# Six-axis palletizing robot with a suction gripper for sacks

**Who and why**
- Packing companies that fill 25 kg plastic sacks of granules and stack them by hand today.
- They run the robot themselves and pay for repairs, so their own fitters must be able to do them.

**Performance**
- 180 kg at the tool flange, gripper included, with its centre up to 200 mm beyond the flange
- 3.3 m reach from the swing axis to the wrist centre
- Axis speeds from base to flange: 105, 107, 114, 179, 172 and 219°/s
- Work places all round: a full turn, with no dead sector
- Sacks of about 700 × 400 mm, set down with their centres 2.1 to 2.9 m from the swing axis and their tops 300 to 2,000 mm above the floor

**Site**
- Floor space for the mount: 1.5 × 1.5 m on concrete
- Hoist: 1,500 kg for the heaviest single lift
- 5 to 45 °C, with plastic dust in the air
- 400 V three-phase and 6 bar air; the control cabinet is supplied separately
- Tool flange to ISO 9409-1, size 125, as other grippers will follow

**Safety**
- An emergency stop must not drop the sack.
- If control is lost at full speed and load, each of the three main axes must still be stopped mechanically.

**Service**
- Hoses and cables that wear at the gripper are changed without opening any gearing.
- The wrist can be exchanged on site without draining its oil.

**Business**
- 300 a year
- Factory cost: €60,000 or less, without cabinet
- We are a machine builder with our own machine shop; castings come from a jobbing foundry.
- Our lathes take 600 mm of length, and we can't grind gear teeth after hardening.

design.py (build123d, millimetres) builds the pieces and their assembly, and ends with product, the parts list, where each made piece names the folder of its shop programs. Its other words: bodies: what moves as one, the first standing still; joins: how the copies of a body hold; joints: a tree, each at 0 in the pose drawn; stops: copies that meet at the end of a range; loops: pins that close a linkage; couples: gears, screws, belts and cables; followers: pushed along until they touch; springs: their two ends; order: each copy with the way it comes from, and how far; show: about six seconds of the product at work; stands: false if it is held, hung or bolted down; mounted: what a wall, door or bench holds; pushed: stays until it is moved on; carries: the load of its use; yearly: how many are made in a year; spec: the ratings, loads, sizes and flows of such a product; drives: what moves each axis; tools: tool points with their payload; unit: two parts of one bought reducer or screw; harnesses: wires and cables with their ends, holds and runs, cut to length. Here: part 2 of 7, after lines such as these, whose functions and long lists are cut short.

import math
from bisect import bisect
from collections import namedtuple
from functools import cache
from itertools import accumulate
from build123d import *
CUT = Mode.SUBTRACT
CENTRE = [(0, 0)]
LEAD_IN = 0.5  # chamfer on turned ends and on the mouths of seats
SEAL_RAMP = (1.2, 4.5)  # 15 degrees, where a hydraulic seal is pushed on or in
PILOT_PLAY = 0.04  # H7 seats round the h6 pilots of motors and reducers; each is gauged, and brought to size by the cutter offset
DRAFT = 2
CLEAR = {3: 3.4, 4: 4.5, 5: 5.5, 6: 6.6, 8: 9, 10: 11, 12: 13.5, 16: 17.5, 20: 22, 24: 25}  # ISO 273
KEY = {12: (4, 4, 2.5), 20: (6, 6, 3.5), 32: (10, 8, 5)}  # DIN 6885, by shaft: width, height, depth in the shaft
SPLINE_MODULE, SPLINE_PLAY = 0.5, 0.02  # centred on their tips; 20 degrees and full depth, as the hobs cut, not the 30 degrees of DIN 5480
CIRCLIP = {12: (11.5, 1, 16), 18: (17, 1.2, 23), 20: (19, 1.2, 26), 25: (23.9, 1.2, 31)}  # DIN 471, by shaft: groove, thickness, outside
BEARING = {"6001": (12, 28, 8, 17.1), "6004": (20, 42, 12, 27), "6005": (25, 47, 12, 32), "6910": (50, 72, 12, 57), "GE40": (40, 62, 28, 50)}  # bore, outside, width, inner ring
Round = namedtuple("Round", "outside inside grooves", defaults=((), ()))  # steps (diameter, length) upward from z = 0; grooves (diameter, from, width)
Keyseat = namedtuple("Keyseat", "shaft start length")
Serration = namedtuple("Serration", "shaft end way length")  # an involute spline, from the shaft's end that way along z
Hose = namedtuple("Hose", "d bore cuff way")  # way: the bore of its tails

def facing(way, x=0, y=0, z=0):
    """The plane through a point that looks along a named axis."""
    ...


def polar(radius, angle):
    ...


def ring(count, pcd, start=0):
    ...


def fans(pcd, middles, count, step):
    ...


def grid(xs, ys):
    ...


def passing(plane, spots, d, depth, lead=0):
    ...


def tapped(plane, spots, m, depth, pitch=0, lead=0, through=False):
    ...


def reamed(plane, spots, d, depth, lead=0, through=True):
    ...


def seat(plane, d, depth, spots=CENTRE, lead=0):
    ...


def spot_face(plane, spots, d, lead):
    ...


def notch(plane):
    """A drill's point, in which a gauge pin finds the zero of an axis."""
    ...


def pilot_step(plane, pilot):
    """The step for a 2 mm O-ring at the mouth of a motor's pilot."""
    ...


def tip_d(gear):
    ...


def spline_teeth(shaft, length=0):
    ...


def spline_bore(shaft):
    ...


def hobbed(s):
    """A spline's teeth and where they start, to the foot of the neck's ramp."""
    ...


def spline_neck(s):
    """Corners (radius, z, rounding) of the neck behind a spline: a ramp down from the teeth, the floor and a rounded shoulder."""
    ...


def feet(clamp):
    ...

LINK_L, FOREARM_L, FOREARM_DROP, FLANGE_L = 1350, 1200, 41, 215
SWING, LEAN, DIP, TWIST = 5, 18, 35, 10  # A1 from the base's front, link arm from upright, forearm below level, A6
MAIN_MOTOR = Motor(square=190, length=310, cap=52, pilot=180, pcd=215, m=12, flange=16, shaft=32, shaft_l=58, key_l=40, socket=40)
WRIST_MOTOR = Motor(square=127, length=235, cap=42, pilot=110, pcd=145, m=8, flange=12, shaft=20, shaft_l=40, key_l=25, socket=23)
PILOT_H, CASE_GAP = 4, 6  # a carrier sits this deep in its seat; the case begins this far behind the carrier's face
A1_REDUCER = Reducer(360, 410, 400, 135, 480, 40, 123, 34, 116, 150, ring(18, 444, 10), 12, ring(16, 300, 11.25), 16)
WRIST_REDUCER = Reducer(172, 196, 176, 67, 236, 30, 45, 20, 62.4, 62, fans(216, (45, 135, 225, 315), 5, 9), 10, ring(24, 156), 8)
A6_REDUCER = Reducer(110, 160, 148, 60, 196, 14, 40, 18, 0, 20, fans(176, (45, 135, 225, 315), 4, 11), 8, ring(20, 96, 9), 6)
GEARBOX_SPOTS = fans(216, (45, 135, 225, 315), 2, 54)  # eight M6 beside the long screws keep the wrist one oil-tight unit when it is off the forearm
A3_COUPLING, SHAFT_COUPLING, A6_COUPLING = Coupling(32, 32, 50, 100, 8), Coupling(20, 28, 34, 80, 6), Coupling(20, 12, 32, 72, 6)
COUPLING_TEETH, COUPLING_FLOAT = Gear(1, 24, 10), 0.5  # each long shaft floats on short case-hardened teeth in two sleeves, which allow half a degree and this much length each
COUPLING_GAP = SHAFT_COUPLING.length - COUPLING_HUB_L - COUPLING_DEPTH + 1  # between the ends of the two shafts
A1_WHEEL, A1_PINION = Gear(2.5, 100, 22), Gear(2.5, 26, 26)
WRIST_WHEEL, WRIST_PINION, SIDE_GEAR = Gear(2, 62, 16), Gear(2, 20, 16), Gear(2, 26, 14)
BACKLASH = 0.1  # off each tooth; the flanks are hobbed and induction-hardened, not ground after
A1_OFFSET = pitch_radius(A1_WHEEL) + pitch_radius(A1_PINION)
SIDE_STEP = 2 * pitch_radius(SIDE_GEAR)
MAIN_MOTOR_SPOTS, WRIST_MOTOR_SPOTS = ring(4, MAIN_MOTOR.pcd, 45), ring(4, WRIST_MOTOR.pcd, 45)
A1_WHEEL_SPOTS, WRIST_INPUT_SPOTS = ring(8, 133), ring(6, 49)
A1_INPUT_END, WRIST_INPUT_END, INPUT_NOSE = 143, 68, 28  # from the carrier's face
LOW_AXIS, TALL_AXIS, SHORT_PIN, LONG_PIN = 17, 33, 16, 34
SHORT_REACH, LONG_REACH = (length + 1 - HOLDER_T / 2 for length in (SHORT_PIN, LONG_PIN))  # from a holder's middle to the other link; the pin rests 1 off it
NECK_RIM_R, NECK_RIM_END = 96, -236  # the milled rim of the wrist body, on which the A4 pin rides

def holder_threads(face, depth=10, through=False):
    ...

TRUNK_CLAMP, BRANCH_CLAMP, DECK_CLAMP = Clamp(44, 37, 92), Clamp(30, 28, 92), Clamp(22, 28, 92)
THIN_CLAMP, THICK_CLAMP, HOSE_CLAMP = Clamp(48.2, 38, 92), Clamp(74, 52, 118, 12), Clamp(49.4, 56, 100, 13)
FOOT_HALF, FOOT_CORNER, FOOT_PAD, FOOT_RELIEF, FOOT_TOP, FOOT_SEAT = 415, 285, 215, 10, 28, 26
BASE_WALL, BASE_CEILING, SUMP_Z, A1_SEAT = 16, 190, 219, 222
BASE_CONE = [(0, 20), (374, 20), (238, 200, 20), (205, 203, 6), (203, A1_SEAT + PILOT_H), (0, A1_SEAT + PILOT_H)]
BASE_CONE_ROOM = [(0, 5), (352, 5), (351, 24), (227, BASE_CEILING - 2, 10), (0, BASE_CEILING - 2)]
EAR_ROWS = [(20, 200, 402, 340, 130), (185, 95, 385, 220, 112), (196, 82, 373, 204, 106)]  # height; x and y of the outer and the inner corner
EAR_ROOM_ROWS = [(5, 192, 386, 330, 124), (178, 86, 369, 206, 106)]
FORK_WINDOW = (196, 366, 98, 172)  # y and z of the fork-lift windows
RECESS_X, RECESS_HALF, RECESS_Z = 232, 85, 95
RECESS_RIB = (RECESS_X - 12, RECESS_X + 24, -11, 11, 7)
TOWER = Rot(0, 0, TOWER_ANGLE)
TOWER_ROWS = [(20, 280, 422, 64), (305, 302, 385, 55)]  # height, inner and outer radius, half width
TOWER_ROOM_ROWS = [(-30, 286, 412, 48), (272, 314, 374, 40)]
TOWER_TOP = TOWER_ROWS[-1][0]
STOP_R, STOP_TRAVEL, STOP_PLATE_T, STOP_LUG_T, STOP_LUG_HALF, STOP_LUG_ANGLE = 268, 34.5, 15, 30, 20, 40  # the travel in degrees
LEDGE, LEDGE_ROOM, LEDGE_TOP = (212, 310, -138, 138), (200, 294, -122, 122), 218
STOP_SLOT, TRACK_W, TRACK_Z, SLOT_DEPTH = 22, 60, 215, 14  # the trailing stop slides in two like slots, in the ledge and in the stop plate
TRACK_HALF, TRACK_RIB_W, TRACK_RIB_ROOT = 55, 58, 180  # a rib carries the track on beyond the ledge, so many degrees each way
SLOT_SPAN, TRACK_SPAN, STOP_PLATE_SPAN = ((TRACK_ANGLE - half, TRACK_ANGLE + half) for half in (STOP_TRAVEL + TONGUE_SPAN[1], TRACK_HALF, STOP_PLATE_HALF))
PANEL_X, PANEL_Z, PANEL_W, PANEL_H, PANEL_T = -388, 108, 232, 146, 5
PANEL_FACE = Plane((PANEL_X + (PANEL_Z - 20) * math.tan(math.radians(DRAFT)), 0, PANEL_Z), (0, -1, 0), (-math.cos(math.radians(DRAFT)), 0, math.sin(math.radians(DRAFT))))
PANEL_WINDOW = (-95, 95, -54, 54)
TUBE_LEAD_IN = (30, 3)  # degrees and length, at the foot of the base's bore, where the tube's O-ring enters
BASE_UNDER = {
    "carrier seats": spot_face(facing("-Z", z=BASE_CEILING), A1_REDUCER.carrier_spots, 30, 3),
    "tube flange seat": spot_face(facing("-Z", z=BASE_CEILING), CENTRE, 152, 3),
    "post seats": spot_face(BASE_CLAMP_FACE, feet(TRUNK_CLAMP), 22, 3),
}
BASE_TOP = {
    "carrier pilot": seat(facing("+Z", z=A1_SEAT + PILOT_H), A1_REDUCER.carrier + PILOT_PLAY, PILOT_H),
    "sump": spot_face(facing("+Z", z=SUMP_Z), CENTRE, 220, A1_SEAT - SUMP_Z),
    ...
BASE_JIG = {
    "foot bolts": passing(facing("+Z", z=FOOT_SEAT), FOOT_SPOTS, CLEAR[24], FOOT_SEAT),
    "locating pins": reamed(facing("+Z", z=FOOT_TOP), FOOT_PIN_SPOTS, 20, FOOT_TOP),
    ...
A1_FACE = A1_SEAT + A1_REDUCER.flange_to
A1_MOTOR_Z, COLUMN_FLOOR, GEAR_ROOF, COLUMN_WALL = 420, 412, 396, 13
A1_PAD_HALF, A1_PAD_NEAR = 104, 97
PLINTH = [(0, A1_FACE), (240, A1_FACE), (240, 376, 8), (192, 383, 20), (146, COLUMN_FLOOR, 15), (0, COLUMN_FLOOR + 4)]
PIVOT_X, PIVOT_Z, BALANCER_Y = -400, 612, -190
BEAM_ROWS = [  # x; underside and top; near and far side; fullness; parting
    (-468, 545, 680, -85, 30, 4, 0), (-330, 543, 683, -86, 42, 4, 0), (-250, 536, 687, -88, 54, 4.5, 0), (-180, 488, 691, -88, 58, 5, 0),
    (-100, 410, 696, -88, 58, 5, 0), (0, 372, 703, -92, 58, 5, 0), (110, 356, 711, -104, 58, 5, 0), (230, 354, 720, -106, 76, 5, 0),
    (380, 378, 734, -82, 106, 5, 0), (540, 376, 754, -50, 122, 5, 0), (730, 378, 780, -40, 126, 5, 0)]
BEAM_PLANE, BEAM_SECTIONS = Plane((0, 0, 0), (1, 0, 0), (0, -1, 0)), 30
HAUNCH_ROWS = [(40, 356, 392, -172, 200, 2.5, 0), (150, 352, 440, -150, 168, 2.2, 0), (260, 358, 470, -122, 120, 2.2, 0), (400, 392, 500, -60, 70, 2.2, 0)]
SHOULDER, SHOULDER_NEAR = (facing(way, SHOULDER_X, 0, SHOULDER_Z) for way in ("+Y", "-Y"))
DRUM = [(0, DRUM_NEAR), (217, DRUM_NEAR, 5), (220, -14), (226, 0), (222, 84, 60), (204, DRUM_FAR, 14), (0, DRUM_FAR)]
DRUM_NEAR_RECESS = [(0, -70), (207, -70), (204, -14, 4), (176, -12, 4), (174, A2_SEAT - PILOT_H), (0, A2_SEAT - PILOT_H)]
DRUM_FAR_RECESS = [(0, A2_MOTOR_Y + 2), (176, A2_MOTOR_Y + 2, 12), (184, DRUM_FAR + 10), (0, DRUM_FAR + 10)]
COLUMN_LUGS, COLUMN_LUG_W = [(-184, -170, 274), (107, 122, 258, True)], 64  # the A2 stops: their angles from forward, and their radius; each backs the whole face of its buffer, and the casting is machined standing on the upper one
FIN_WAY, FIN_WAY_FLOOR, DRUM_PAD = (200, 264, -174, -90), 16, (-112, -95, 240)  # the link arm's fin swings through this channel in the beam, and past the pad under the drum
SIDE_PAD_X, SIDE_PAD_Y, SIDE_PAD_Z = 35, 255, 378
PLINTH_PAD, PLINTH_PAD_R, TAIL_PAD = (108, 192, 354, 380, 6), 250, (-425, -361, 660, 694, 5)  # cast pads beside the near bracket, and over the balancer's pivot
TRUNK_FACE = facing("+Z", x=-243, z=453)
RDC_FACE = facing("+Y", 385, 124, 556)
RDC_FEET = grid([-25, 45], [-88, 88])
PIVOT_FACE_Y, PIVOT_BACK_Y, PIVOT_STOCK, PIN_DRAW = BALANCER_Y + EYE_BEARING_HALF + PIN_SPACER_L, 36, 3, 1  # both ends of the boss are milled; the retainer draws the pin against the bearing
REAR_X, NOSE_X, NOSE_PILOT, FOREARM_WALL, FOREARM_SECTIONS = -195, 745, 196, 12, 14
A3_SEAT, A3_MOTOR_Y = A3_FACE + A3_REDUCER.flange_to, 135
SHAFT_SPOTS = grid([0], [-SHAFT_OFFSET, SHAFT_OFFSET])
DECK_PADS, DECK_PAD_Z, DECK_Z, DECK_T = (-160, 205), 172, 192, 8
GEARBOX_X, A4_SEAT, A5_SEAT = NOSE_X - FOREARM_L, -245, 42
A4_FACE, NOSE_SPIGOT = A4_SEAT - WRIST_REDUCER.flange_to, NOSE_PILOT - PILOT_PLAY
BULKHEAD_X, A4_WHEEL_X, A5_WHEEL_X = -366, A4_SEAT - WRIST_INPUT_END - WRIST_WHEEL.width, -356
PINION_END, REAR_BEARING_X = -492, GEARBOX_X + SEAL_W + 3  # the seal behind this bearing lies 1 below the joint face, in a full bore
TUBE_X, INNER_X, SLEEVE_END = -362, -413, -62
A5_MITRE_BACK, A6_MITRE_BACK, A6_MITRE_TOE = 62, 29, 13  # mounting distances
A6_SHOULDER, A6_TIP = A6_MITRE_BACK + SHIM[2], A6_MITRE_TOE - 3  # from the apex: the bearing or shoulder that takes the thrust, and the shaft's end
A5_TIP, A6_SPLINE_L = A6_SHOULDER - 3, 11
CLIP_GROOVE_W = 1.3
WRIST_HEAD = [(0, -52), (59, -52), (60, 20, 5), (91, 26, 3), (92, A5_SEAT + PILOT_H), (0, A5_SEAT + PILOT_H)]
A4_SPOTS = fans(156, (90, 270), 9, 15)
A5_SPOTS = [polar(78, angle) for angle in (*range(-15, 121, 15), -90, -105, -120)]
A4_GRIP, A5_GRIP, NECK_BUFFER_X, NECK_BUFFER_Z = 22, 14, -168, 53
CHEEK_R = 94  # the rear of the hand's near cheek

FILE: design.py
SUPPORT_BORE, SUPPORT_D, SUPPORT_W, _ = BEARING["6910"]  # under the near cheek; it shares the hand's sideways moment with the A5 reducer
SUPPORT_SEAL_W, SUPPORT_CORE_D = 5, 66  # its seal, and the cored bore of its shoulder
PINION_POCKET_D, GEARBOX_SEAM_X = 50, -362
GEARBOX_RING_R, GEARBOX_RING_SWING, GEARBOX_GROOVE_W = 97.5, PINION_POCKET_D / 2 + 5, 4  # the O-ring's groove swings out round both pinion pockets
GEARBOX_FRONT = {
    "reducer pilot": seat(facing("+X", A4_FACE), WRIST_REDUCER.tail + PILOT_PLAY, 24),
    "bearing seats": seat(facing("+X", BULKHEAD_X), 42, 12, SHAFT_SPOTS),
    "long screws": passing(facing("+X", A4_FACE), WRIST_REDUCER.case_spots, CLEAR[10], 80),
    "gearbox screws": tapped(facing("+X", A4_FACE), GEARBOX_SPOTS, 6, 18),
}
GEARBOX_REAR = {
    "motor pilot": spot_face(facing("-X", GEARBOX_X), CENTRE, WRIST_MOTOR.pilot + PILOT_PLAY, PILOT_H),
    "seal step": pilot_step(facing("-X", GEARBOX_X - PILOT_H), WRIST_MOTOR.pilot),
    "seal reliefs": spot_face(facing("-X", GEARBOX_X), SHAFT_SPOTS, 44, PILOT_H),
    "bearing seats": seat(facing("-X", GEARBOX_X), 42, REAR_BEARING_X + 12 - GEARBOX_X, SHAFT_SPOTS),
    "motor screws": tapped(facing("-X", GEARBOX_X - PILOT_H), WRIST_MOTOR_SPOTS, 8, 16),
    "long screws": passing(facing("-X", GEARBOX_X), WRIST_REDUCER.case_spots, CLEAR[10], 85),
}
GEARBOX_JIG = {
    "oil plug": tapped(facing("+Y", -340, 117), CENTRE, 16, 33, pitch=1.5, lead=2, through=True),
    "drain plug": tapped(facing("-Z", -322, 0, -117), CENTRE, 16, 12, pitch=1.5, lead=2, through=True),
}
BODY_REAR = {
    "carrier pilot": seat(facing("-X", A4_SEAT - PILOT_H), WRIST_REDUCER.carrier + PILOT_PLAY, PILOT_H),
    "sleeve flange seat": seat(facing("-X", A4_SEAT), 81, 8),
    "sleeve seat": seat(facing("-X", A4_SEAT + 8), 72, 44),
    "carrier screws": passing(facing("-X", A4_SEAT), A4_SPOTS, CLEAR[8], A4_GRIP),
}
BODY_FAR = {
    "carrier pilot": seat(facing("+Y", y=A5_SEAT + PILOT_H), WRIST_REDUCER.carrier + PILOT_PLAY, PILOT_H),
    "carrier screws": passing(facing("+Y", y=A5_SEAT), [(x, -y) for x, y in A5_SPOTS], CLEAR[8], A5_GRIP + 6),
}
A5_HOLDER = Plane((-CHEEK_R - SHORT_REACH, WRIST_HEAD[0][1], 0), (-1, 0, 0), (0, -1, 0))
BODY_NEAR = {
    "holder seat": spot_face(A5_HOLDER, CENTRE, 48, 3),
    "bearing seat": seat(facing("-Y", y=-52), SUPPORT_D, SUPPORT_W + SUPPORT_SEAL_W),
    "screw seats": spot_face(facing("-Y", y=A5_SEAT - A5_GRIP), A5_SPOTS, 18, 8),
}
NECK_BUFFER_FACES = [facing("+Z", NECK_BUFFER_X, 0, NECK_BUFFER_Z), facing("-Z", NECK_BUFFER_X, 0, -NECK_BUFFER_Z)]
BODY_JIG = {f"buffer {k + 1}": tapped(face, CENTRE, 6, 7, lead=4) for k, face in enumerate(NECK_BUFFER_FACES)} | {
    "holder screws": holder_threads(A5_HOLDER),
    "A4 notch": notch(facing("+Y", A4_SEAT - WRIST_REDUCER.flange_from + TALL_AXIS, NECK_RIM_R)),
}
PINION_KEY = Keyseat(20, 3, 25)
PINION_HARD_FROM = GEARBOX_X - PINION_END - 2  # the hard skin begins behind the land of the DIN 3760 seal
PINION_SHAFTS = {name: Round([(20, BULKHEAD_X - PINION_END), (26, x - BULKHEAD_X), (tip_d(WRIST_PINION), WRIST_PINION.width)], (), [(19, REAR_BEARING_X - PINION_END - 1.3, 1.3)])
                 for name, x in (("A4", A4_WHEEL_X), ("A5", A5_WHEEL_X))}
LONG_SHAFT_X = REAR_X + WRIST_MOTOR.shaft_l + COUPLING_GAP
LONG_SHAFT_L = FOREARM_L + PINION_END - COUPLING_GAP - LONG_SHAFT_X
SHAFT_TUBE_D, SHAFT_TUBE_WALL = 32, 2.5  # whirls at 7500 rpm, and the motors reach 73 % of that; to be straightened to 0.1 and balanced to G 6.3 after welding
SHAFT_SOCKET, SHAFT_NECK = (28, 21), (WRIST_MOTOR.shaft, COUPLING_TEETH.width, 12)  # the tube's ends are reamed, and the spigots pressed in before they are welded
SHAFT_RING_GROOVE = (24.8, 25.5, 2.65)  # its O-ring shuts the sleeve's mouth
SHAFT_END = Round([(tip_d(COUPLING_TEETH), 23), (SHAFT_COUPLING.second - 0.6, 15), (SHAFT_TUBE_D, 6), (SHAFT_SOCKET[0] + 0.05, SHAFT_SOCKET[1] - 1)], (), [SHAFT_NECK, SHAFT_RING_GROOVE])
SHAFT_TUBE_AT = sum(length for _, length in SHAFT_END.outside[:-1])
SHAFT_TUBE_L = LONG_SHAFT_L - 2 * SHAFT_TUBE_AT
SHAFT_TUBE_HOLES = [reamed(face, CENTRE, *SHAFT_SOCKET, through=False) for face in (facing("-Z"), facing("+Z", z=SHAFT_TUBE_L))]
A3_SHAFT_Y = A3_SEAT - 23
A3_SHAFT_L = A3_MOTOR_Y - MAIN_MOTOR.shaft_l - 2 - A3_SHAFT_Y
A3_SHAFT, A3_SHAFT_KEYS = Round([(MAIN_MOTOR.shaft, A3_SHAFT_L)]), [Keyseat(32, 4, 40), Keyseat(32, A3_SHAFT_L - 44, 40)]
TUBE_L = -A6_SHOULDER - BEARING["6001"][2] - 2 - TUBE_X
TUBE_CLIPS = (A4_SEAT - CIRCLIP[25][1], A5_WHEEL_X + WRIST_WHEEL.width, A5_WHEEL_X - CIRCLIP[25][1])  # behind the bearing, and on both sides of the wheel
A5_TUBE = Round([(25, TUBE_L)], [(15, TUBE_L)], [(23.9, x - TUBE_X - 0.05, 1.3) for x in TUBE_CLIPS])
TUBE_SPLINES = [Serration(25, 0, 1, 25), Serration(25, TUBE_L, -1, 10)]  # at the drives' peak the splines of A5 bear 12 MPa at most, those of A6 18
INNER_L = -A6_TIP - INNER_X
A6_SHAFT = Round([(12, INNER_L)], (), [(CIRCLIP[12][0], -A6_MITRE_TOE - INNER_X, CLIP_GROOVE_W)])  # a quill from the motor's shaft to a 6001 in the A5 mitre pinion, which takes 360 N of its 5400
INNER_KEY, INNER_SPLINE = Keyseat(12, 3, 28), Serration(12, INNER_L, -1, A6_SPLINE_L)  # the key bears 46 MPa at the drive's peak
NECK_SLEEVE = Round([(80, 8), (72.02, 44), (68, SLEEVE_END - A4_SEAT - 52)], [(47, 12), (40, SLEEVE_END - A4_SEAT - 24), (47, 12)])
A5_SHAFT = Round([(25, A5_MITRE_BACK - A5_TIP), (34, A5_SEAT + WRIST_INPUT_END - A5_MITRE_BACK - 6), (35.98, 6), (60, 6)], (), [(CIRCLIP[25][0], A6_SHOULDER - A5_TIP - CLIP_GROOVE_W, CLIP_GROOVE_W)])
A5_SHAFT_SPLINE = Serration(25, 0, 1, 16)  # the mitre wheel slides on, and lies between the shoulder and a circlip
A5_SHAFT_HOLES = [passing(facing("+Z", z=sum(length for _, length in A5_SHAFT.outside)), WRIST_INPUT_SPOTS, CLEAR[5], 6)]
TRUNNION = Round([(50.01, 24), (50.08, 16), (56, 4)], [(28, 8), (24, 28), (28, 8)])  # H7/u6 in the aluminium cheek, like the idler pin, so that both stay tight and hold the oil when the wrist is hot
TRUNNION_HOLES = [tapped(facing("+Z", z=sum(length for _, length in TRUNNION.outside)), ring(2, 39, 90), 5, 8)]  # for a puller
SHIM_AT = 74  # from the hand's middle
CROSS_SHAFT_L = 87
CROSS_SHAFT_SPLINES = [Serration(12, 0, 1, A6_SPLINE_L), Serration(12, CROSS_SHAFT_L, -1, 13)]
CROSS_SHAFT = Round([(12, CROSS_SHAFT_L)], (), [(CIRCLIP[12][0], z, CLIP_GROOVE_W) for z in (3 - CLIP_GROOVE_W, CROSS_SHAFT_L - 3)])
SIDE_GEAR_BLANK = Round([(22, 5), (tip_d(SIDE_GEAR), SIDE_GEAR.width)], [(12, 8), (spline_bore(12), SIDE_GEAR.width - 3)])
IDLER_BLANK = Round([(tip_d(SIDE_GEAR), SIDE_GEAR.width)], [(24, 3), (28, SIDE_GEAR.width - 3)])
IDLER_PIN = Round([(12.04, 14), (22, 4), (16, 9), (12, 12)], (), [(11.5, 35, 1.3)])
KEEPER_L, KEEPER_W, KEEPER_T, KEEPER_SPAN, KEEPER_ANGLE = 78, 40, 4, 66, 50  # holds down the idler pin and both trunnions against the mitre gears' thrust
A1_WHEEL_BLANK = Round([(tip_d(A1_WHEEL), A1_WHEEL.width)], [(A1_REDUCER.sun, 3), (A1_REDUCER.bore, A1_WHEEL.width - 3)])
A1_WHEEL_HOLES = [passing(facing("+Z", z=A1_WHEEL.width), A1_WHEEL_SPOTS, CLEAR[8], A1_WHEEL.width)]
A1_PINION_BLANK = Round([(tip_d(A1_PINION), A1_PINION.width), (50, 24)], [(MAIN_MOTOR.shaft, A1_PINION.width + 24)])
A4_WHEEL_BLANK = Round([(tip_d(WRIST_WHEEL), WRIST_WHEEL.width), (35.98, 4)], [(28, WRIST_WHEEL.width + 4)])
A4_WHEEL_HOLES = [passing(facing("-Z"), WRIST_INPUT_SPOTS, CLEAR[5], WRIST_WHEEL.width)]
A5_WHEEL_BLANK = Round([(tip_d(WRIST_WHEEL), WRIST_WHEEL.width)], [(spline_bore(25), WRIST_WHEEL.width)])

# ---------------------------------------------------------------- hand: x from A5 to the flange

OVAL = [(-CHEEK_R, -108, 83), (156, -44, 25), (156, 44, 25), (-CHEEK_R, 108, 83)]
GEAR_POCKET = [(-60, -68, 52), (137, -29, 23), (137, 29, 23), (-60, 68, 52)]
COVER_POCKET = [(-84, -12, 10), (0, -54, 40), (128, -24, 18), (128, 24, 18), (0, 54, 40), (-84, 12, 10)]
CHEEK_IN, CHEEK_OUT, GEAR_FLOOR, COVER_H, COVER_GRIP = -56, -108, -76, 27, 14
A5_FACE, A6_SEAT = A5_SEAT + WRIST_REDUCER.flange_from, 200
A6_FACE = A6_SEAT - A6_REDUCER.flange_to
A6_INPUT_SPLINE = Serration(12, A6_SEAT - 2 * SIDE_STEP - A6_TIP, -1, A6_SPLINE_L)
FAR_CHEEK = [(-118, -178, 117), (156, -62), (156, 62), (-118, 178, 117)]
HAND_CONE = [(0, 108), (56, 108), (98, 146, 8), (98, A6_FACE), (0, A6_FACE)]
FORK_GAP = [(0, CHEEK_IN), (68, CHEEK_IN), (68, 14), (96, 14), (96, A5_SEAT + CASE_GAP), (0, A5_SEAT + CASE_GAP)]
COVER_SPOTS = [(x, side * y) for x, y in ((-70, 37), (0, 68), (76, 52), (138, 32)) for side in (1, -1)]
COVER_PLUG_SPOTS = grid([-28, -72], [0])
CAP_SPOTS = [spot for k, spot in enumerate(WRIST_REDUCER.case_spots) if k % 5 % 2 == 0]
CAP_GRIP = 8
CAP = [(86, 0), (118, 0), (117.6, CAP_GRIP), (98, CAP_GRIP), (98, CAP_GRIP + 2), (96, 34, 12), (60, 43, 40), (0, 44), (0, 37), (58, 36, 30), (84, 27, 4)]
CAP_HOLES = {
    "pilot": seat(facing("-Z"), WRIST_REDUCER.tail + PILOT_PLAY, 23),
    "screws": passing(facing("-Z"), CAP_SPOTS, CLEAR[10], CAP_GRIP),
}
COVER_HOLES = {
    "screw seats": spot_face(facing("+Z", z=COVER_GRIP), COVER_SPOTS, 14, COVER_H - COVER_GRIP),
    "screws": passing(facing("+Z", z=COVER_GRIP), COVER_SPOTS, CLEAR[6], COVER_GRIP),
    "plug seats": spot_face(facing("+Z", z=COVER_H - 1), COVER_PLUG_SPOTS, 26, 1),
    "oil plugs": tapped(facing("+Z", z=COVER_H - 1), COVER_PLUG_SPOTS, 16, 16, pitch=1.5, through=True),
}
HAND_NEAR = {
    "trunnion head seats": seat(facing("-Y", y=GEAR_FLOOR), 57, 6, grid([0, 2 * SIDE_STEP], [0])),
    "trunnion bores": seat(facing("-Y", y=GEAR_FLOOR + 6), 50, 42, grid([0, 2 * SIDE_STEP], [0])),
    "keeper seat": spot_face(facing("-Y", SIDE_STEP, -SHIM_AT), CENTRE, KEEPER_L + 2, 3),
    "idler pin seat": spot_face(facing("-Y", SIDE_STEP, GEAR_FLOOR + 6), CENTRE, 23, 5),
    "idler pin hole": reamed(facing("-Y", SIDE_STEP, GEAR_FLOOR + 6), CENTRE, 12, IDLER_PIN.outside[0][1]),
    "keeper screws": tapped(facing("-Y", SIDE_STEP, -SHIM_AT), ring(2, KEEPER_SPAN, KEEPER_ANGLE), 5, 10),
    "cover screws": tapped(facing("-Y", y=CHEEK_OUT), COVER_SPOTS, 6, 14),
}
HAND_FAR = {
    "reducer bore": seat(facing("+Y", y=A5_FACE), WRIST_REDUCER.body + PILOT_PLAY, A5_FACE - A5_SEAT - CASE_GAP + 1),
    "reducer screws": tapped(facing("+Y", y=A5_FACE), CAP_SPOTS, 10, A5_FACE - A5_SEAT - CASE_GAP, through=True),
}
HAND_FRONT = {
    "reducer pilot": seat(facing("+X", A6_FACE), A6_REDUCER.tail + PILOT_PLAY, 21),
    "reducer screws": tapped(facing("+X", A6_FACE), A6_REDUCER.case_spots, 8, 16),
}
HAND_JIG = {
    "driver holes": passing(facing("-Y", y=CHEEK_OUT), fans(156, [0], 2, 92), 9, CHEEK_IN - CHEEK_OUT),  # the hand is swung until one stands over each of the A5 carrier's screws
    "A5 notch": notch(facing("-X", -CHEEK_R, A5_HOLDER.origin.Y - LOW_AXIS)),
}
FLANGE_T, TOOL_PILOT, FLANGE_RECESS = FLANGE_L - A6_SEAT + PILOT_H, 80, 6.5
TOOL_FLANGE = Round([(160, FLANGE_T)], [(TOOL_PILOT, FLANGE_T - PILOT_H), (A6_REDUCER.carrier, PILOT_H)])  # ISO 9409-1, size 125: pilot 80 H7, eleven M10 and a dowel 10 H7
TOOL_DOWEL, *TOOL_SPOTS = ring(12, 125)
FLANGE_HOLES = {
    "tool screws": tapped(facing("-Z"), TOOL_SPOTS, 10, FLANGE_T, through=True),
    "dowel": reamed(facing("-Z"), [TOOL_DOWEL], 10, FLANGE_T),
    "head recesses": spot_face(facing("-Z", z=FLANGE_RECESS), A6_REDUCER.carrier_spots, 11, FLANGE_RECESS),
    "carrier screws": passing(facing("-Z", z=FLANGE_RECESS), A6_REDUCER.carrier_spots, CLEAR[A6_REDUCER.carrier_m], 9),
    "A6 notch": notch(facing("+Y", 0, TOOL_FLANGE.outside[0][0] / 2, FLANGE_L - A6_SEAT + A6_REDUCER.flange_from - LOW_AXIS)),
}

# ---------------------------------------------------------------- gripper: z up from the tool flange

STEM_PLATE_T, STEM_D, STEM_WALL, STEM_L, STEM_SPIGOT = 12, 45, 5, 185, TOOL_PILOT - 0.12
STEM_FLANGE = Round([(160, STEM_PLATE_T), (STEM_SPIGOT, 6)], [(STEM_D + 0.3, 4), (30, STEM_PLATE_T + 2)])
STEM_FOOT = Round([(STEM_SPIGOT, 4), (150, STEM_PLATE_T)], [(30, STEM_PLATE_T), (STEM_D + 0.3, 4)])
UNION_TOP = -2 * STEM_PLATE_T - STEM_L  # a rotary union with slip rings: its stator is held to the hand, so that hose and cable stay still while A6 turns
UNION_D, UNION_H, ROTOR_D, STATOR_H, UNION_SPOTS, ROTOR_SPOTS, UNION_GROOVE = 160, 68, 140, 41, ring(6, 125), ring(6, 100), (100, -35, -17)  # the air's groove: inside diameter, from, to
UNION_BOSSES, UNION_BOX, MODULE_FACE = grid([-66, 66], [66]), (-28, 28, -110, -82), facing("-X", -40, -96, -55)
INLET_TOP, INLET_PORT, TOOL_SOCKET, SWITCH_SOCKET = 11, (0, 124), facing("+Z", -36, 120, 23), facing("+Y", 0, 152, -55)
TORQUE_ROD, TORQUE_ROD_SPOT = Round([(12, 195)]), (-32, 88)
TORQUE_ROD_HOLES = [tapped(facing("+Z", z=TORQUE_ROD.outside[0][1]), CENTRE, 6, 14)]
TORQUE_SCREW = tapped(facing("-X", -48, TORQUE_ROD_SPOT[1], 3), CENTRE, 6, 11, through=True)
FRAME_T, FRAME_TOP = 10, UNION_TOP - UNION_H
FRAME_UNDER = FRAME_TOP - FRAME_T
FRAME_OUTLINE = [(-245, -75, 20), (245, -75, 20), (245, 155, 20), (-245, 155, 20)]
BELL_X, BELL_TOP, BELL_H, BELL_D, BELL_T = 170, -357, 58, 284, 3
BELL_INSIDE = [(0, 0), (98, 0, 28), (117, 14, 24), (122, 42, 18), (131, BELL_H - BELL_T, 7), (BELL_D / 2, BELL_H - BELL_T)]  # radius and depth: crown, round shoulder, wall, flared skirt and brim
ROD_SPOTS = grid([-45, 45], [-48, 48])
GUIDE_ROD_SPOTS = [(side * BELL_X + x, y) for side in (-1, 1) for x, y in ROD_SPOTS]
RIM_T, RIM_D, RIM_BORE, LIP_T, LIP_D, LIP_BORE, BELL_TRAVEL = 6, 282, 232, 8, 272, 226, 20
GUIDE_BUSH = Round([(28, 6), (24, 12), (18.05, 25)], [(12.2, 43)], [(17, 18 + FRAME_T, 1.3)])
BUSH_Z = FRAME_UNDER - 18
GUIDE_ROD = Round([(16, BUSH_Z - BELL_TRAVEL - BELL_TOP), (12, BELL_TRAVEL + 43)])
COLLAR_D, COLLAR_T = 40, 6
SPRING_D, SPRING_WIRE, SPRING_L, SPRING_FREE, SPRING_COILS = 21, 1.6, BUSH_Z - BELL_TOP, 66, 9
DUCT_Y, DUCT_L, DUCT_W, DUCT_H, DUCT_WALL, DUCT_DEPTH = 120, 470, 70, 35, 16, 29
DUCT_SPOTS = grid([-226, -110, 110, 226], [DUCT_Y - 26, DUCT_Y + 26])
MAIN_PORT, BRANCH_PORTS, SWITCH_SPOT, BELL_PORT = (0, DUCT_Y), grid([-200, 200], [DUCT_Y]), (-140, DUCT_Y), (0, -8)
SENSOR_SPOT, VACUUM_SWITCH, SWITCH_PLUG, CONTACT_SENSOR = (-BELL_X - 60, 0), ((20, 6), (26, 22)), facing("+Y", 0, 25, 16), ((12, 16),)
SENSOR_REACH = FRAME_TOP - BELL_TOP - BELL_TRAVEL - 2  # set by its nut: it switches 6 short of the bell's stop
MAIN_HOSE, BELL_HOSE, BARB = Hose(28, 22, 32, 18), Hose(22, 16, 24, 14), (0.5, 8)  # a tail has its hose's bore, and barbs of this height and length
MAIN_NIPPLE = Round([(33, 7), (29, 3), (41, 6)], [(MAIN_HOSE.way, 16)])  # M33x2
BRANCH_NIPPLE = Round([(24, 9), (21, 3), (32, 4)], [(BELL_HOSE.way, 16)])  # M24x1.5
ELBOW_R, ELBOW_ANGLE = 16, 45
HOSE_RING, HOSE_RING_SPOTS = Round([(92, 45)], [(HOSE_CLAMP.bore, 45)]), ring(4, 72, 45)
RING_WASHER = (12, 6.4, 1.6)  # ISO 7089 M6
RING_POST, RING_POST_CASE_SPOTS = Round([(14, 45)], [(CLEAR[8], 45)]), (A6_REDUCER.case_spots[0], A6_REDUCER.case_spots[-1])  # the ring's arm hangs on two of the A6 case's screws
RING_POST_SPOTS = [tuple(Vector(spot).rotate(Axis.Z, 90 + TWIST))[:2] for spot in RING_POST_CASE_SPOTS]
RING_ARM_T, RING_ARM_HALF, RING_BEND_Y, RING_BEND_R, RING_TILT, RING_REACH = 5, 48, 96, 5, 20, 58
RING_ARM_ROOT = [(RING_ARM_HALF, RING_BEND_Y), (-RING_ARM_HALF, RING_BEND_Y), (-74, 70, 10), (-56, 52, 6), (-14, 82, 74), (RING_ARM_HALF, 64, 8)]
RING_ARM_TIP = [(-RING_ARM_HALF, 0), (RING_ARM_HALF, 0), *((side * RING_ARM_HALF, RING_REACH + RING_ARM_HALF, RING_ARM_HALF - 1) for side in (1, -1))]
RING_LEG = Plane(Pos(0, RING_BEND_Y, -RING_BEND_R) * Rot(-RING_TILT, 0, 0) * Pos(0, 0, RING_BEND_R))
STEM_FLANGE_HOLES = [passing(facing("-Z"), TOOL_SPOTS, CLEAR[10], STEM_PLATE_T), reamed(facing("-Z"), [TOOL_DOWEL], 10, STEM_PLATE_T)]
STEM_FOOT_HOLES = [passing(facing("+Z", z=STEM_PLATE_T + 4), UNION_SPOTS, CLEAR[10], STEM_PLATE_T)]
FRAME_FACE = facing("+Z", z=FRAME_T)
FRAME_HOLES = [tapped(FRAME_FACE, BRANCH_PORTS, 24, FRAME_T, pitch=1.5, through=True),
               tapped(FRAME_FACE, [SWITCH_SPOT, SENSOR_SPOT], 12, FRAME_T, pitch=1, through=True), reamed(FRAME_FACE, GUIDE_ROD_SPOTS, 18, FRAME_T), passing(FRAME_FACE, DUCT_SPOTS, CLEAR[5], FRAME_T)]
DUCT_HOLES = {"screws": tapped(facing("+Z"), DUCT_SPOTS, 5, 12)}
GUIDE_ROD_L = sum(length for _, length in GUIDE_ROD.outside)
GUIDE_ROD_HOLES = [tapped(facing("-Z"), CENTRE, 6, 14), tapped(facing("+Z", z=GUIDE_ROD_L), CENTRE, 6, 14)]

BELL_HOLES = [passing(facing("-Z", z=-BELL_T), ROD_SPOTS, CLEAR[6], BELL_T), passing(facing("-Z", z=-BELL_T), [BELL_PORT], 24.5, BELL_T)]
HOSE_RING_HOLES = [passing(facing("-Z"), HOSE_RING_SPOTS, CLEAR[6], 45)]
RING_ARM_HOLES = [tapped(Plane(RING_LEG.location * Pos(0, RING_REACH, RING_ARM_T)), HOSE_RING_SPOTS, 6, RING_ARM_T, through=True),
                  passing(facing("+Z", z=RING_ARM_T), RING_POST_SPOTS, CLEAR[8], RING_ARM_T), passing(facing("+Z", z=RING_ARM_T), [TORQUE_ROD_SPOT], CLEAR[6], RING_ARM_T)]
LIP_Z = BELL_TOP - BELL_H - RIM_T - LIP_T
SACK_ROWS = [(-365, -165, 165, -100, -50, 3, -74), (-350, -185, 185, -132, -18, 4, -74), (-310, -196, 196, -155, 4, 5, -74), (0, -200, 200, -182, 8, 5, -74), (310, -196, 196, -155, 4, 5, -74), (350, -185, 185, -132, -18, 4, -74), (365, -165, 165, -100, -50, 3, -74)]

# ---------------------------------------------------------------- blower, on the forearm

DECK_FROM, DECK_TO, DECK_NEAR, DECK_FAR, DECK_LIP, DECK_BEND = -185, 645, -118, 170, 42, 10
DECK_OFFCUT = [(260, DECK_FAR), (DECK_TO, 45), (DECK_TO, DECK_FAR)]
DECK_TOP = DECK_Z + DECK_T
BLOWER_Y, BLOWER_Z, BLOWER_D, BLOWER_MOTOR_D, SILENCER_Y, SILENCER_D, SILENCER_END = 35, 195, 330, 156, 65, 88, 255
BLOWER_SPOTS = grid([20, 170], [-118, 118])
VALVE_L, VALVE_TEE, VALVE_VENT = 295, 130, 235
BLOWER_SOCKET, VALVE_SOCKET = facing("+X", 106, 102, BLOWER_Z), facing("+Y", VALVE_VENT, 87)
HOSE_CLAMP_X, PIPE_Y, PIPE_Z = 625, BLOWER_Y - SILENCER_Y, HOSE_CLAMP.height
DECK_CLAMP_FACE = facing("-Z", 146, 114)
DECK_HOLES = [tapped(DECK_CLAMP_FACE, feet(DECK_CLAMP), 6, DECK_T, through=True),
              tapped(facing("+Z", 0, BLOWER_Y, DECK_T), BLOWER_SPOTS, 8, DECK_T, through=True), tapped(facing("+Z", HOSE_CLAMP_X, PIPE_Y, DECK_T), feet(HOSE_CLAMP), 6, DECK_T, through=True)]

# ---------------------------------------------------------------- resolver box

RDC_W, RDC_L, RDC_H, RDC_WALL, RDC_FLOOR, RDC_LID_T = 170, 230, 44, 8, 6, 3
BOARD_X, BOARD_W, BOARD_L, BOARD_T, BOARD_Z = 30, 80, 190, 1.6, 16
BOARD_SPOTS = grid([BOARD_X - 14, BOARD_X + 34], [-70, 0, 70])
RDC_LID_SPOTS = grid([-76, 76], [-106, 106])
BOX_SEAL = (10, 6.2, 1)  # DIN 7603 A
GLAND_STEP, GLAND_Z = 27, 22
GLAND_FACE = facing("-X", -RDC_W / 2 + 1, 0, GLAND_Z)
GLAND_SPOTS = grid([GLAND_STEP * k for k in range(-3, 4)], [0])
SOCKET_X = BOARD_X - BOARD_W / 2 + 8.5
SOCKET_PEG_SPOTS = [(SOCKET_X - 4.3, y + side * 2.35) for y, _ in GLAND_SPOTS[:6] for side in (1, -1)] + [(SOCKET_X - 4.3, GLAND_SPOTS[6][0])]  # Micro-Fit 3.0: six of eight ways and one of six
RDC_HOLES = {
    "feet": passing(facing("+Z", z=RDC_FLOOR), RDC_FEET, CLEAR[6], RDC_FLOOR),
    "board screws": tapped(facing("+Z", z=BOARD_Z), BOARD_SPOTS, 3, 8),
    "lid screws": tapped(facing("+Z", z=RDC_H), RDC_LID_SPOTS, 6, 14),
    "glands": tapped(GLAND_FACE, GLAND_SPOTS, 16, RDC_WALL + 2, pitch=1.5, through=True),
}


# ---------------------------------------------------------------- features

def outline(corners):
    """A face through corners (x, y), or (x, y, radius) where it is rounded."""
    area = sum(a[0] * b[1] - a[1] * b[0] for a, b in zip(corners, [*corners[1:], corners[0]]))
    corners = corners if area > 0 else corners[::-1]
    points, ends, arcs = [Vector(c[:2]) for c in corners], [], []
    for k, (point, (_, _, radius, *_)) in enumerate(zip(points, ((*c, 0) for c in corners))):
        back, on = (points[k - 1] - point).normalized(), (points[(k + 1) % len(points)] - point).normalized()
        half = math.radians(back.get_angle(on)) / 2
        ends.append([point + way * (radius / math.tan(half)) for way in (back, on)])
        if radius:
            arcs.append(Edge.make_three_point_arc(ends[-1][0], point + (back + on).normalized() * (radius / math.sin(half) - radius), ends[-1][1]))
    return Face(Wire(arcs + [Edge.make_line(ends[k - 1][1], ends[k][0]) for k in range(len(ends))]))


def oblong(x0, x1, y0, y1, radius=0):
    return [(x0, y0, radius), (x1, y0, radius), (x1, y1, radius), (x0, y1, radius)]


def sector(r0, r1, a0, a1):
    arcs = [Edge.make_three_point_arc(*(polar(r, a) for a in (a0, (a0 + a1) / 2, a1))) for r in (r0, r1)]
    return Face(Wire([*arcs, *(Edge.make_line(polar(r0, a), polar(r1, a)) for a in (a0, a1))]))


def raised(shape, start, end, plane=Plane.XY, mode=Mode.ADD, taper=0):
    """Extrudes an outline along the plane's normal; a taper narrows it toward the end."""
    face = plane.offset(start) * (shape if isinstance(shape, Face) else outline(shape))
    way = plane.z_dir * math.copysign(1, end - start)
    return extrude(face if face.normal_at().dot(way) > 0 else -face, abs(end - start), taper=taper, mode=mode)


def lug(shape, half, plane=Plane.XY, mode=Mode.ADD):
    """An outline drawn to both sides of a parting plane, with draft."""
    return extrude(plane * outline(shape), half, both=True, taper=DRAFT, mode=mode)


def turned(corners, plane=Plane.XY, mode=Mode.ADD):
    """Revolves corners (radius, height) about the plane's normal."""
    return revolve(Plane(plane.origin, plane.x_dir, -plane.y_dir) * outline(corners), Axis(plane.origin, plane.z_dir), mode=mode)


def drum(d, start, end, plane=Plane.XY, mode=Mode.ADD, spots=CENTRE):
    with Locations(*(plane.location * Pos(x, y, (start + end) / 2) for x, y in spots)):
        Cylinder(d / 2, abs(end - start), mode=mode)


def sleeve(d, bore, start, end, plane=Plane.XY, mode=Mode.ADD):
    return turned(oblong(bore / 2, d / 2, start, end), plane, mode)


def boss(d, top, root, plane, spots=CENTRE):
    """A cast boss of that diameter at its top, which widens toward its root."""
    for x, y in spots:
        turned([(0, top), (d / 2, top), (d / 2 + abs(top - root) * math.tan(math.radians(DRAFT)), root), (0, root)], Plane(plane.location * Pos(x, y)))


def drill_size(holes):
    size = holes.d - holes.pitch - (holes.kind == "ream") * (0.2 if holes.d <= 13 else 0.5)
    return round(size + 0.001, 1) if size <= 13 else size


def drill_depth(holes):
    """How far the full diameter of the drill goes: past a blind thread or a reamed length."""
    return holes.depth + (0 if holes.through else {"tap": 2 * holes.pitch, "ream": 1}.get(holes.kind, 0))


def machine(*tables):
    """Cuts the seats and holes of these tables."""
    cutters = []
    for h in (h for table in tables for h in (table.values() if isinstance(table, dict) else table)):
        r = h.d / 2
        wall, cone = [(r, h.lead), (r, -h.depth)], 0
        if h.kind == "seat":
            wall = [(r + LEAD_IN, 0), (r, -LEAD_IN), (r, -h.depth)]
        if h.kind == "tap" and not h.through:
            wall += [(drill_size(h) / 2, -h.depth), (drill_size(h) / 2, -drill_depth(h))]
        if h.kind == "notch":
            cone = 0.3 * h.d
        if h.kind == "ream" and not h.through:
            wall, cone = [(r, h.lead), (r, -drill_depth(h)), (drill_size(h) / 2, -drill_depth(h))], 0.3 * drill_size(h)
        cutter = Solid.revolve(Plane.XZ * outline([(0, wall[0][1]), *wall, (0, wall[-1][1] - cone)]), 360, Axis.Z)
        cutters += [h.plane.location * Pos(x, y) * cutter for x, y in h.spots]
    add(cutters, mode=CUT)


def stations(steps):
    """Steps (diameter, length) as (diameter, from, to)."""
    ends = [0, *accumulate(length for _, length in steps)]
    return [(d, z0, z1) for (d, _), z0, z1 in zip(steps, ends, ends[1:])]


def height(piece):
    return stations(piece.outside)[-1][2]


def contour(steps, side):
    """Corners (radius, z) along turned steps, outside (1) or inside (-1), with a lead-in on each edge that stands out."""
    rows, corners = stations(steps), []
    for k, (d, z0, z1) in enumerate(rows):
        r = d / 2
        before, after = (not 0 <= n < len(rows) or side * (d - rows[n][0]) > 4 * LEAD_IN for n in (k - 1, k + 1))
        corners += [(r - side * LEAD_IN, z0), (r, z0 + LEAD_IN)] if before else [(r, z0)]
        corners += [(r, z1 - LEAD_IN), (r - side * LEAD_IN, z1)] if after else [(r, z1)]
    return corners


def groove_base(piece, groove):
    """The diameter that a groove is cut into: the outside's or the bore's, whichever is nearer."""
    d, z, width = groove
    return min((size for steps in piece[:2] for size, z0, z1 in stations(steps) if z0 <= z + width / 2 <= z1), key=lambda size: abs(size - d))


def stepped(piece):
    turned(contour(piece.outside, 1) + (contour(piece.inside, -1)[::-1] if piece.inside else [(0, height(piece)), (0, 0)]))
    for d, z, width in piece.grooves:
        base = groove_base(piece, (d, z, width))
        sleeve(max(d, base + 1 if base > d else d), min(d, base - 1 if base < d else d), z, z + width, mode=CUT)


def ramp(d, z, way, side):
    """Corners (radius, z) of a seal's lead-in, from the end at z that way along a shaft (1) or a bore (-1)."""
    return [(d / 2 - side * SEAL_RAMP[0], z), (d / 2, z + way * SEAL_RAMP[1])]


def ramped(d, z, way, side):
    corners = ramp(d, z, way, side)
    turned([*corners, (d / 2 + side, corners[1][1]), (d / 2 + side, z)], mode=CUT)


def key_plane(key):
    """The floor of a keyseat, which lies toward +x on a shaft along z."""
    return Plane((key.shaft / 2 - KEY[key.shaft][2], 0, key.start + key.length / 2), (0, 0, 1), (1, 0, 0))


def keyed(*keys, mode=CUT):
    for key in keys:
        width, high, _ = KEY[key.shaft]
        with BuildSketch(key_plane(key)) as slot:
            SlotOverall(key.length, width)
        extrude(slot.sketch, high, mode=mode)


def keyway_top(shaft):
    return shaft / 2 + KEY[shaft][1] - KEY[shaft][2] + 0.3


def keyway(shaft, start, end):
    raised(oblong(0, keyway_top(shaft), -KEY[shaft][0] / 2, KEY[shaft][0] / 2), start, end, mode=CUT)


def flank(module, teeth, backlash=BACKLASH):
    """(radius, half angle) up an involute flank of 20 degrees."""
    r, pressure = module * teeth / 2, math.radians(20)
    base, root = r * math.cos(pressure), r - 1.25 * module
    low = max(base, root)
    radii = [root] * (root < base) + [low + (r + module - low) * k / 4 for k in range(5)]
    rolls = [math.acos(min(1, base / radius)) for radius in radii]
    return [(radius, math.degrees((math.pi * module / 2 - backlash) / (2 * r) + math.tan(pressure) - pressure - math.tan(a) + a)) for radius, a in zip(radii, rolls)]


def toothed(gear, start=0, backlash=BACKLASH):
    """Cuts the gaps of a spur gear; a tooth lies on +x."""
    side, step = flank(gear.module, gear.teeth, backlash), 360 / gear.teeth
    left, right = [polar(r, a) for r, a in side], [polar(r, step - a) for r, a in side]
    beyond = polar(tip_d(gear) / 2 + gear.module, step / 2)
    gap = Face(Wire([Edge.make_spline([Vector(p) for p in left[-5:]]), Edge.make_spline([Vector(p) for p in right[-5:]]), Edge.make_line(left[-1], beyond), Edge.make_line(beyond, right[-1]),
                     *Wire.make_polygon(left[-5::-1] + right[:-4], close=False).edges()]))
    extrude([Pos(0, 0, start) * Rot(0, 0, k * step) * gap for k in range(gear.teeth)], gear.width, dir=(0, 0, 1), mode=CUT)


def splined(*splines):
    for s in splines:
        turned(spline_neck(s), mode=CUT)
        toothed(*hobbed(s), SPLINE_PLAY)


def inside_teeth(gear, tip_room=0):
    """Corners of the opening that these teeth slide into."""
    side = flank(gear.module, gear.teeth, 0)[1:]
    if tip_room:
        side.append((tip_d(gear) / 2 + tip_room, side[-1][1]))
    return [polar(r, 360 * k / gear.teeth - way * a) for k in range(gear.teeth) for way in (1, -1) for r, a in side[::way]]


def spline_way(shaft, start, end):
    raised(inside_teeth(spline_teeth(shaft)), start, end, mode=CUT)


def hexagon(flats, start, end, plane=Plane.XY, mode=Mode.ADD):
    raised(ring(6, flats / math.cos(math.radians(30))), start, end, plane, mode)


def cross_section(x, y0, y1, z0, z1, n, mid, slope):
    """The outline across X at x: y0 to y1 wide at the parting mid, z0 to z1 high. n: 2 an ellipse, 6 nearly square. Both halves lean in by slope, the draft."""
    y, half, edges = (y0 + y1) / 2, (y1 - y0) / 2, []
    for high in (z1 - mid, z0 - mid):
        lean = min(slope * abs(high), 0.6 * half)
        turns = [k * math.pi / 400 for k in range(401)]
        rise = [abs(math.sin(t)) ** (2 / n) if 0 < k < 400 else 0 for k, t in enumerate(turns)]
        fine = [(x, y + (half - lean * r) * math.copysign(abs(math.cos(t)) ** (2 / n), math.cos(t)), mid + high * r) for t, r in zip(turns, rise)]
        run = [0, *accumulate(math.dist(a, b) for a, b in zip(fine, fine[1:]))]
        spots = [(bisect(run, s := run[-1] * k / 12) - 1, s) for k in range(1, 12)]
        points = [Vector(fine[0]), *(Vector(fine[i]) + (Vector(fine[i + 1]) - Vector(fine[i])) * ((s - run[i]) / (run[i + 1] - run[i])) for i, s in spots), Vector(fine[-1])]
        ways = [Vector(0, -lean, way * high).normalized() * (run[-1] / 12) for way in (1, -1)]
        edges.append(Edge.make_spline(points, ways, parameters=list(range(13)), scale=False))
    return Wire(edges)


def even(rows, count):
    """Rows at even steps, on curves that pass through the given ones and never overshoot them."""
    steps = [math.hypot(b[0] - a[0], max(abs(v - u) for u, v in zip(a[1:5], b[1:5]))) ** 0.6 for a, b in zip(rows, rows[1:])]
    rates = [[(v - u) / h for u, v in zip(a, b)] for a, b, h in zip(rows, rows[1:], steps)]
    slopes = [rates[0], *([2 * p * q / (p + q) if p * q > 0 else 0 for p, q in zip(a, b)] for a, b in zip(rates, rates[1:])), rates[-1]]
    out = []
    for i in range(count):
        s, k = i * sum(steps) / (count - 1), 0
        while k < len(steps) - 1 and s > steps[k]:
            s, k = s - steps[k], k + 1
        t, h = s / steps[k], steps[k]
        out.append([(1 + 2 * t) * (1 - t) ** 2 * a + t * (1 - t) ** 2 * h * p + t * t * (3 - 2 * t) * b + t * t * (t - 1) * h * q for a, b, p, q in zip(rows[k], rows[k + 1], slopes[k], slopes[k + 1])])
    return out


def flowing(rows, wall=0, at=Plane.XY, sections=0):
    """A smooth cast body along X through rows (x, y0, y1, z0, z1, n, mid); with a wall, the room inside it."""
    rows = even([(x, y0 + wall, y1 - wall, z0 + wall, z1 - wall, n, mid) for x, y0, y1, z0, z1, n, mid in rows], sections or 2 * len(rows))
    add(Solid.make_loft([at * cross_section(*row, math.tan(math.radians(DRAFT))) for row in rows]))


def upright(rows):
    """Rows (x, underside, top, near, far, ...) as they lie on the upright parting plane."""
    return [(x, z0, z1, -far, -near, n, mid) for x, z0, z1, near, far, n, mid in rows]


def ruled(levels, plane=Plane.XY, mode=Mode.ADD):
    return loft([plane.offset(z) * outline(corners) for z, corners in levels], ruled=True, mode=mode)


# ---------------------------------------------------------------- the castings: each is its skin, less its cores, less what is machined

def ear_plan(z, x_tip, y_tip, x_root, y_root):
    half = [(x_root, -y_root, 25), (x_root, y_root, 25), (x_tip, y_tip, 25), (-x_tip, y_tip, 25)]
    return z, half + [(-x, -y, r) for x, y, r in half]


def stop_tower(rows):
    ruled([(z, oblong(r0, r1, -half, half, 14)) for z, r0, r1, half in rows], Plane(TOWER))


def stop_slot(width, span=SLOT_SPAN):
    with BuildSketch() as slot:
        SlotArc(Edge.make_three_point_arc(*(polar(STOP_R, angle) for angle in (span[0], sum(span) / 2, span[1]))), width)
    return slot.face()


def base_recess(wall=0):
    raised(oblong(RECESS_X - wall, 420, -RECESS_HALF - wall, RECESS_HALF + wall, 14 + wall), RECESS_Z - wall, A1_SEAT, mode=CUT, taper=-DRAFT)


@cache
def base_skin():
    with BuildPart() as skin:
        quarter = [(FOOT_HALF, FOOT_CORNER, 20), (FOOT_CORNER, FOOT_HALF, 20)]
        half = quarter + [(-y, x, r) for x, y, r in quarter]
        raised(half + [(-x, -y, r) for x, y, r in half], FOOT_RELIEF, FOOT_TOP, taper=DRAFT)
        for angle in range(0, 360, 90):
            raised([(FOOT_PAD, FOOT_PAD), (FOOT_HALF, FOOT_PAD), *quarter, (FOOT_PAD, FOOT_HALF)], FOOT_RELIEF, 0, Plane(Rot(0, 0, angle)), taper=DRAFT)
        turned(BASE_CONE)
        ruled([ear_plan(*row) for row in EAR_ROWS])
        stop_tower(TOWER_ROWS)
        raised(oblong(*LEDGE, 12), LEDGE_TOP, 50, Plane(TOWER), taper=-DRAFT)
        raised(stop_slot(TRACK_RIB_W, TRACK_SPAN), TRACK_RIB_ROOT, LEDGE_TOP, Plane(TOWER), taper=DRAFT)
        raised(oblong(PANEL_X, -180, -132, 132, 12), 20, BASE_CEILING - 2, taper=DRAFT)
        base_recess()
        raised(oblong(*RECESS_RIB), RECESS_Z - 2, BASE_CEILING, taper=DRAFT)
    return skin.part


@cache
def base_core():
    with BuildPart() as core:
        turned([(r, -30 if z == 5 else z, *rest) for r, z, *rest in BASE_CONE_ROOM])
        ruled([ear_plan(-30, *EAR_ROOM_ROWS[0][1:]), *(ear_plan(*row) for row in EAR_ROOM_ROWS)])
        raised(oblong(*LEDGE_ROOM, 12), BASE_CEILING - 4, 0, Plane(TOWER))
        y0, _, z0, _ = FORK_WINDOW
        for side in (1, -1):
            raised(oblong(side * (y0 - 12), side * FOOT_HALF, z0 - 12, A1_SEAT, 30), -FOOT_HALF, FOOT_HALF, facing("+X"), CUT)
        base_recess(BASE_WALL)
        stop_tower(TOWER_ROOM_ROWS)
        raised(oblong(*PANEL_WINDOW, 10), 30, -180, PANEL_FACE)
    return core.part


@cache
def fork_cores():
    with BuildPart() as cores:
        y0, y1, z0, z1 = FORK_WINDOW
        for side in (1, -1):
            raised(oblong(side * y0, side * y1, z0, z1, 24), -290 if side > 0 else -150, 290, facing("+X"))
    return cores.part


def make_base():
    with BuildPart() as base:
        add(base_skin())
        add(base_core(), mode=CUT)
        add(fork_cores(), mode=CUT)
        raised(stop_slot(TRACK_W, TRACK_SPAN), TRACK_Z, TOWER_TOP, Plane(TOWER), CUT)
        raised(stop_slot(STOP_SLOT), TRACK_Z - SLOT_DEPTH, TRACK_Z, Plane(TOWER), CUT)
        machine(BASE_UNDER, BASE_TOP, BASE_JIG)
        angle, length = TUBE_LEAD_IN
        r, flare = BASE_TOP["tube bore"].d / 2, length * math.tan(math.radians(angle))
        turned([(0, 0), (r + flare, 0), (r - flare, 2 * length), (0, 2 * length)], Plane.XY.offset(BASE_CEILING), CUT)
    return base.part


def beam_rows():
    """The beam, rounded about the balancer's pivot."""
    x, z0, z1, near, far, n, mid = BEAM_ROWS[0]
    radius = PIVOT_X - x
    nose = [(PIVOT_X - u, PIVOT_Z - v, PIVOT_Z + v, near + edge, far - edge, n, mid) for (u, v), edge in ((polar(radius, 15), 6), (polar(radius, 40), 2), (polar(radius, 65), 0), (polar(radius, 90), 0))]
    return upright(nose + BEAM_ROWS[1:])


def drum_lug(a0, a1, r, level_top=False):
    (x0, z0), (x1, z1) = polar(r, a0), polar(r, a1)
    return [polar(200, a0), (x0, z0, 4), (x1, z0 if level_top else z1, 4), polar(200, a1)]


@cache
def column_skin():
    with BuildPart() as skin:
        raised(oblong(*PLINTH_PAD), 0, PLINTH_PAD_R, BEAM_PLANE, taper=1)
        drum(2 * PLINTH_PAD_R, A1_FACE, COLUMN_FLOOR, mode=Mode.INTERSECT)
        flowing(beam_rows(), 0, BEAM_PLANE, BEAM_SECTIONS)
        raised(oblong(*TAIL_PAD), 0, 70, BEAM_PLANE, taper=1)
        flowing(upright(HAUNCH_ROWS), at=BEAM_PLANE)
        turned(PLINTH)
        raised(sector(*FIN_WAY), FIN_WAY_FLOOR, COLUMN_LUG_W + 10, SHOULDER_NEAR, CUT, -DRAFT)
        turned(DRUM, SHOULDER)
        for stop in COLUMN_LUGS:
            raised(drum_lug(*stop), 0, COLUMN_LUG_W, SHOULDER_NEAR, taper=1)
        lug(drum_lug(*DRUM_PAD), FIN_WAY_FLOOR - 1, SHOULDER_NEAR)
        turned(DRUM_NEAR_RECESS, SHOULDER, CUT)
        turned(DRUM_FAR_RECESS, SHOULDER, CUT)
        turned([(0, PIVOT_FACE_Y - PIVOT_STOCK), (44, PIVOT_FACE_Y - PIVOT_STOCK), (54, 0), (39, PIVOT_BACK_Y + PIVOT_STOCK), (0, PIVOT_BACK_Y + PIVOT_STOCK)], facing("+Y", PIVOT_X, 0, PIVOT_Z))
        raised(oblong(-A1_PAD_HALF, A1_PAD_HALF, A1_FACE + 4, A1_MOTOR_Z + 7, 6), 0, -A1_OFFSET - 100, BEAM_PLANE, taper=1)
        raised(oblong(SIDE_PAD_X - 78, SIDE_PAD_X + 78, SIDE_PAD_Z - 26, SIDE_PAD_Z + 19, 7), 0, SIDE_PAD_Y, BEAM_PLANE, taper=1)
        raised(oblong(-SIDE_PAD_X - 78, -SIDE_PAD_X + 78, SIDE_PAD_Z - 26, SIDE_PAD_Z + 19, 7), 0, -SIDE_PAD_Y - 10, BEAM_PLANE, taper=1)
        x, z = TRUNK_FACE.origin.X, TRUNK_FACE.origin.Z
        raised([(x - 17, z), (x - 17, z - 22), (x + 14, z - 22, 6), (x + 48, 370), (x + 83, 370), (x + 48, z, 8)], -60, 60, BEAM_PLANE)
        boss(26, 0, -70, RDC_FACE, RDC_FEET)
    return skin.part
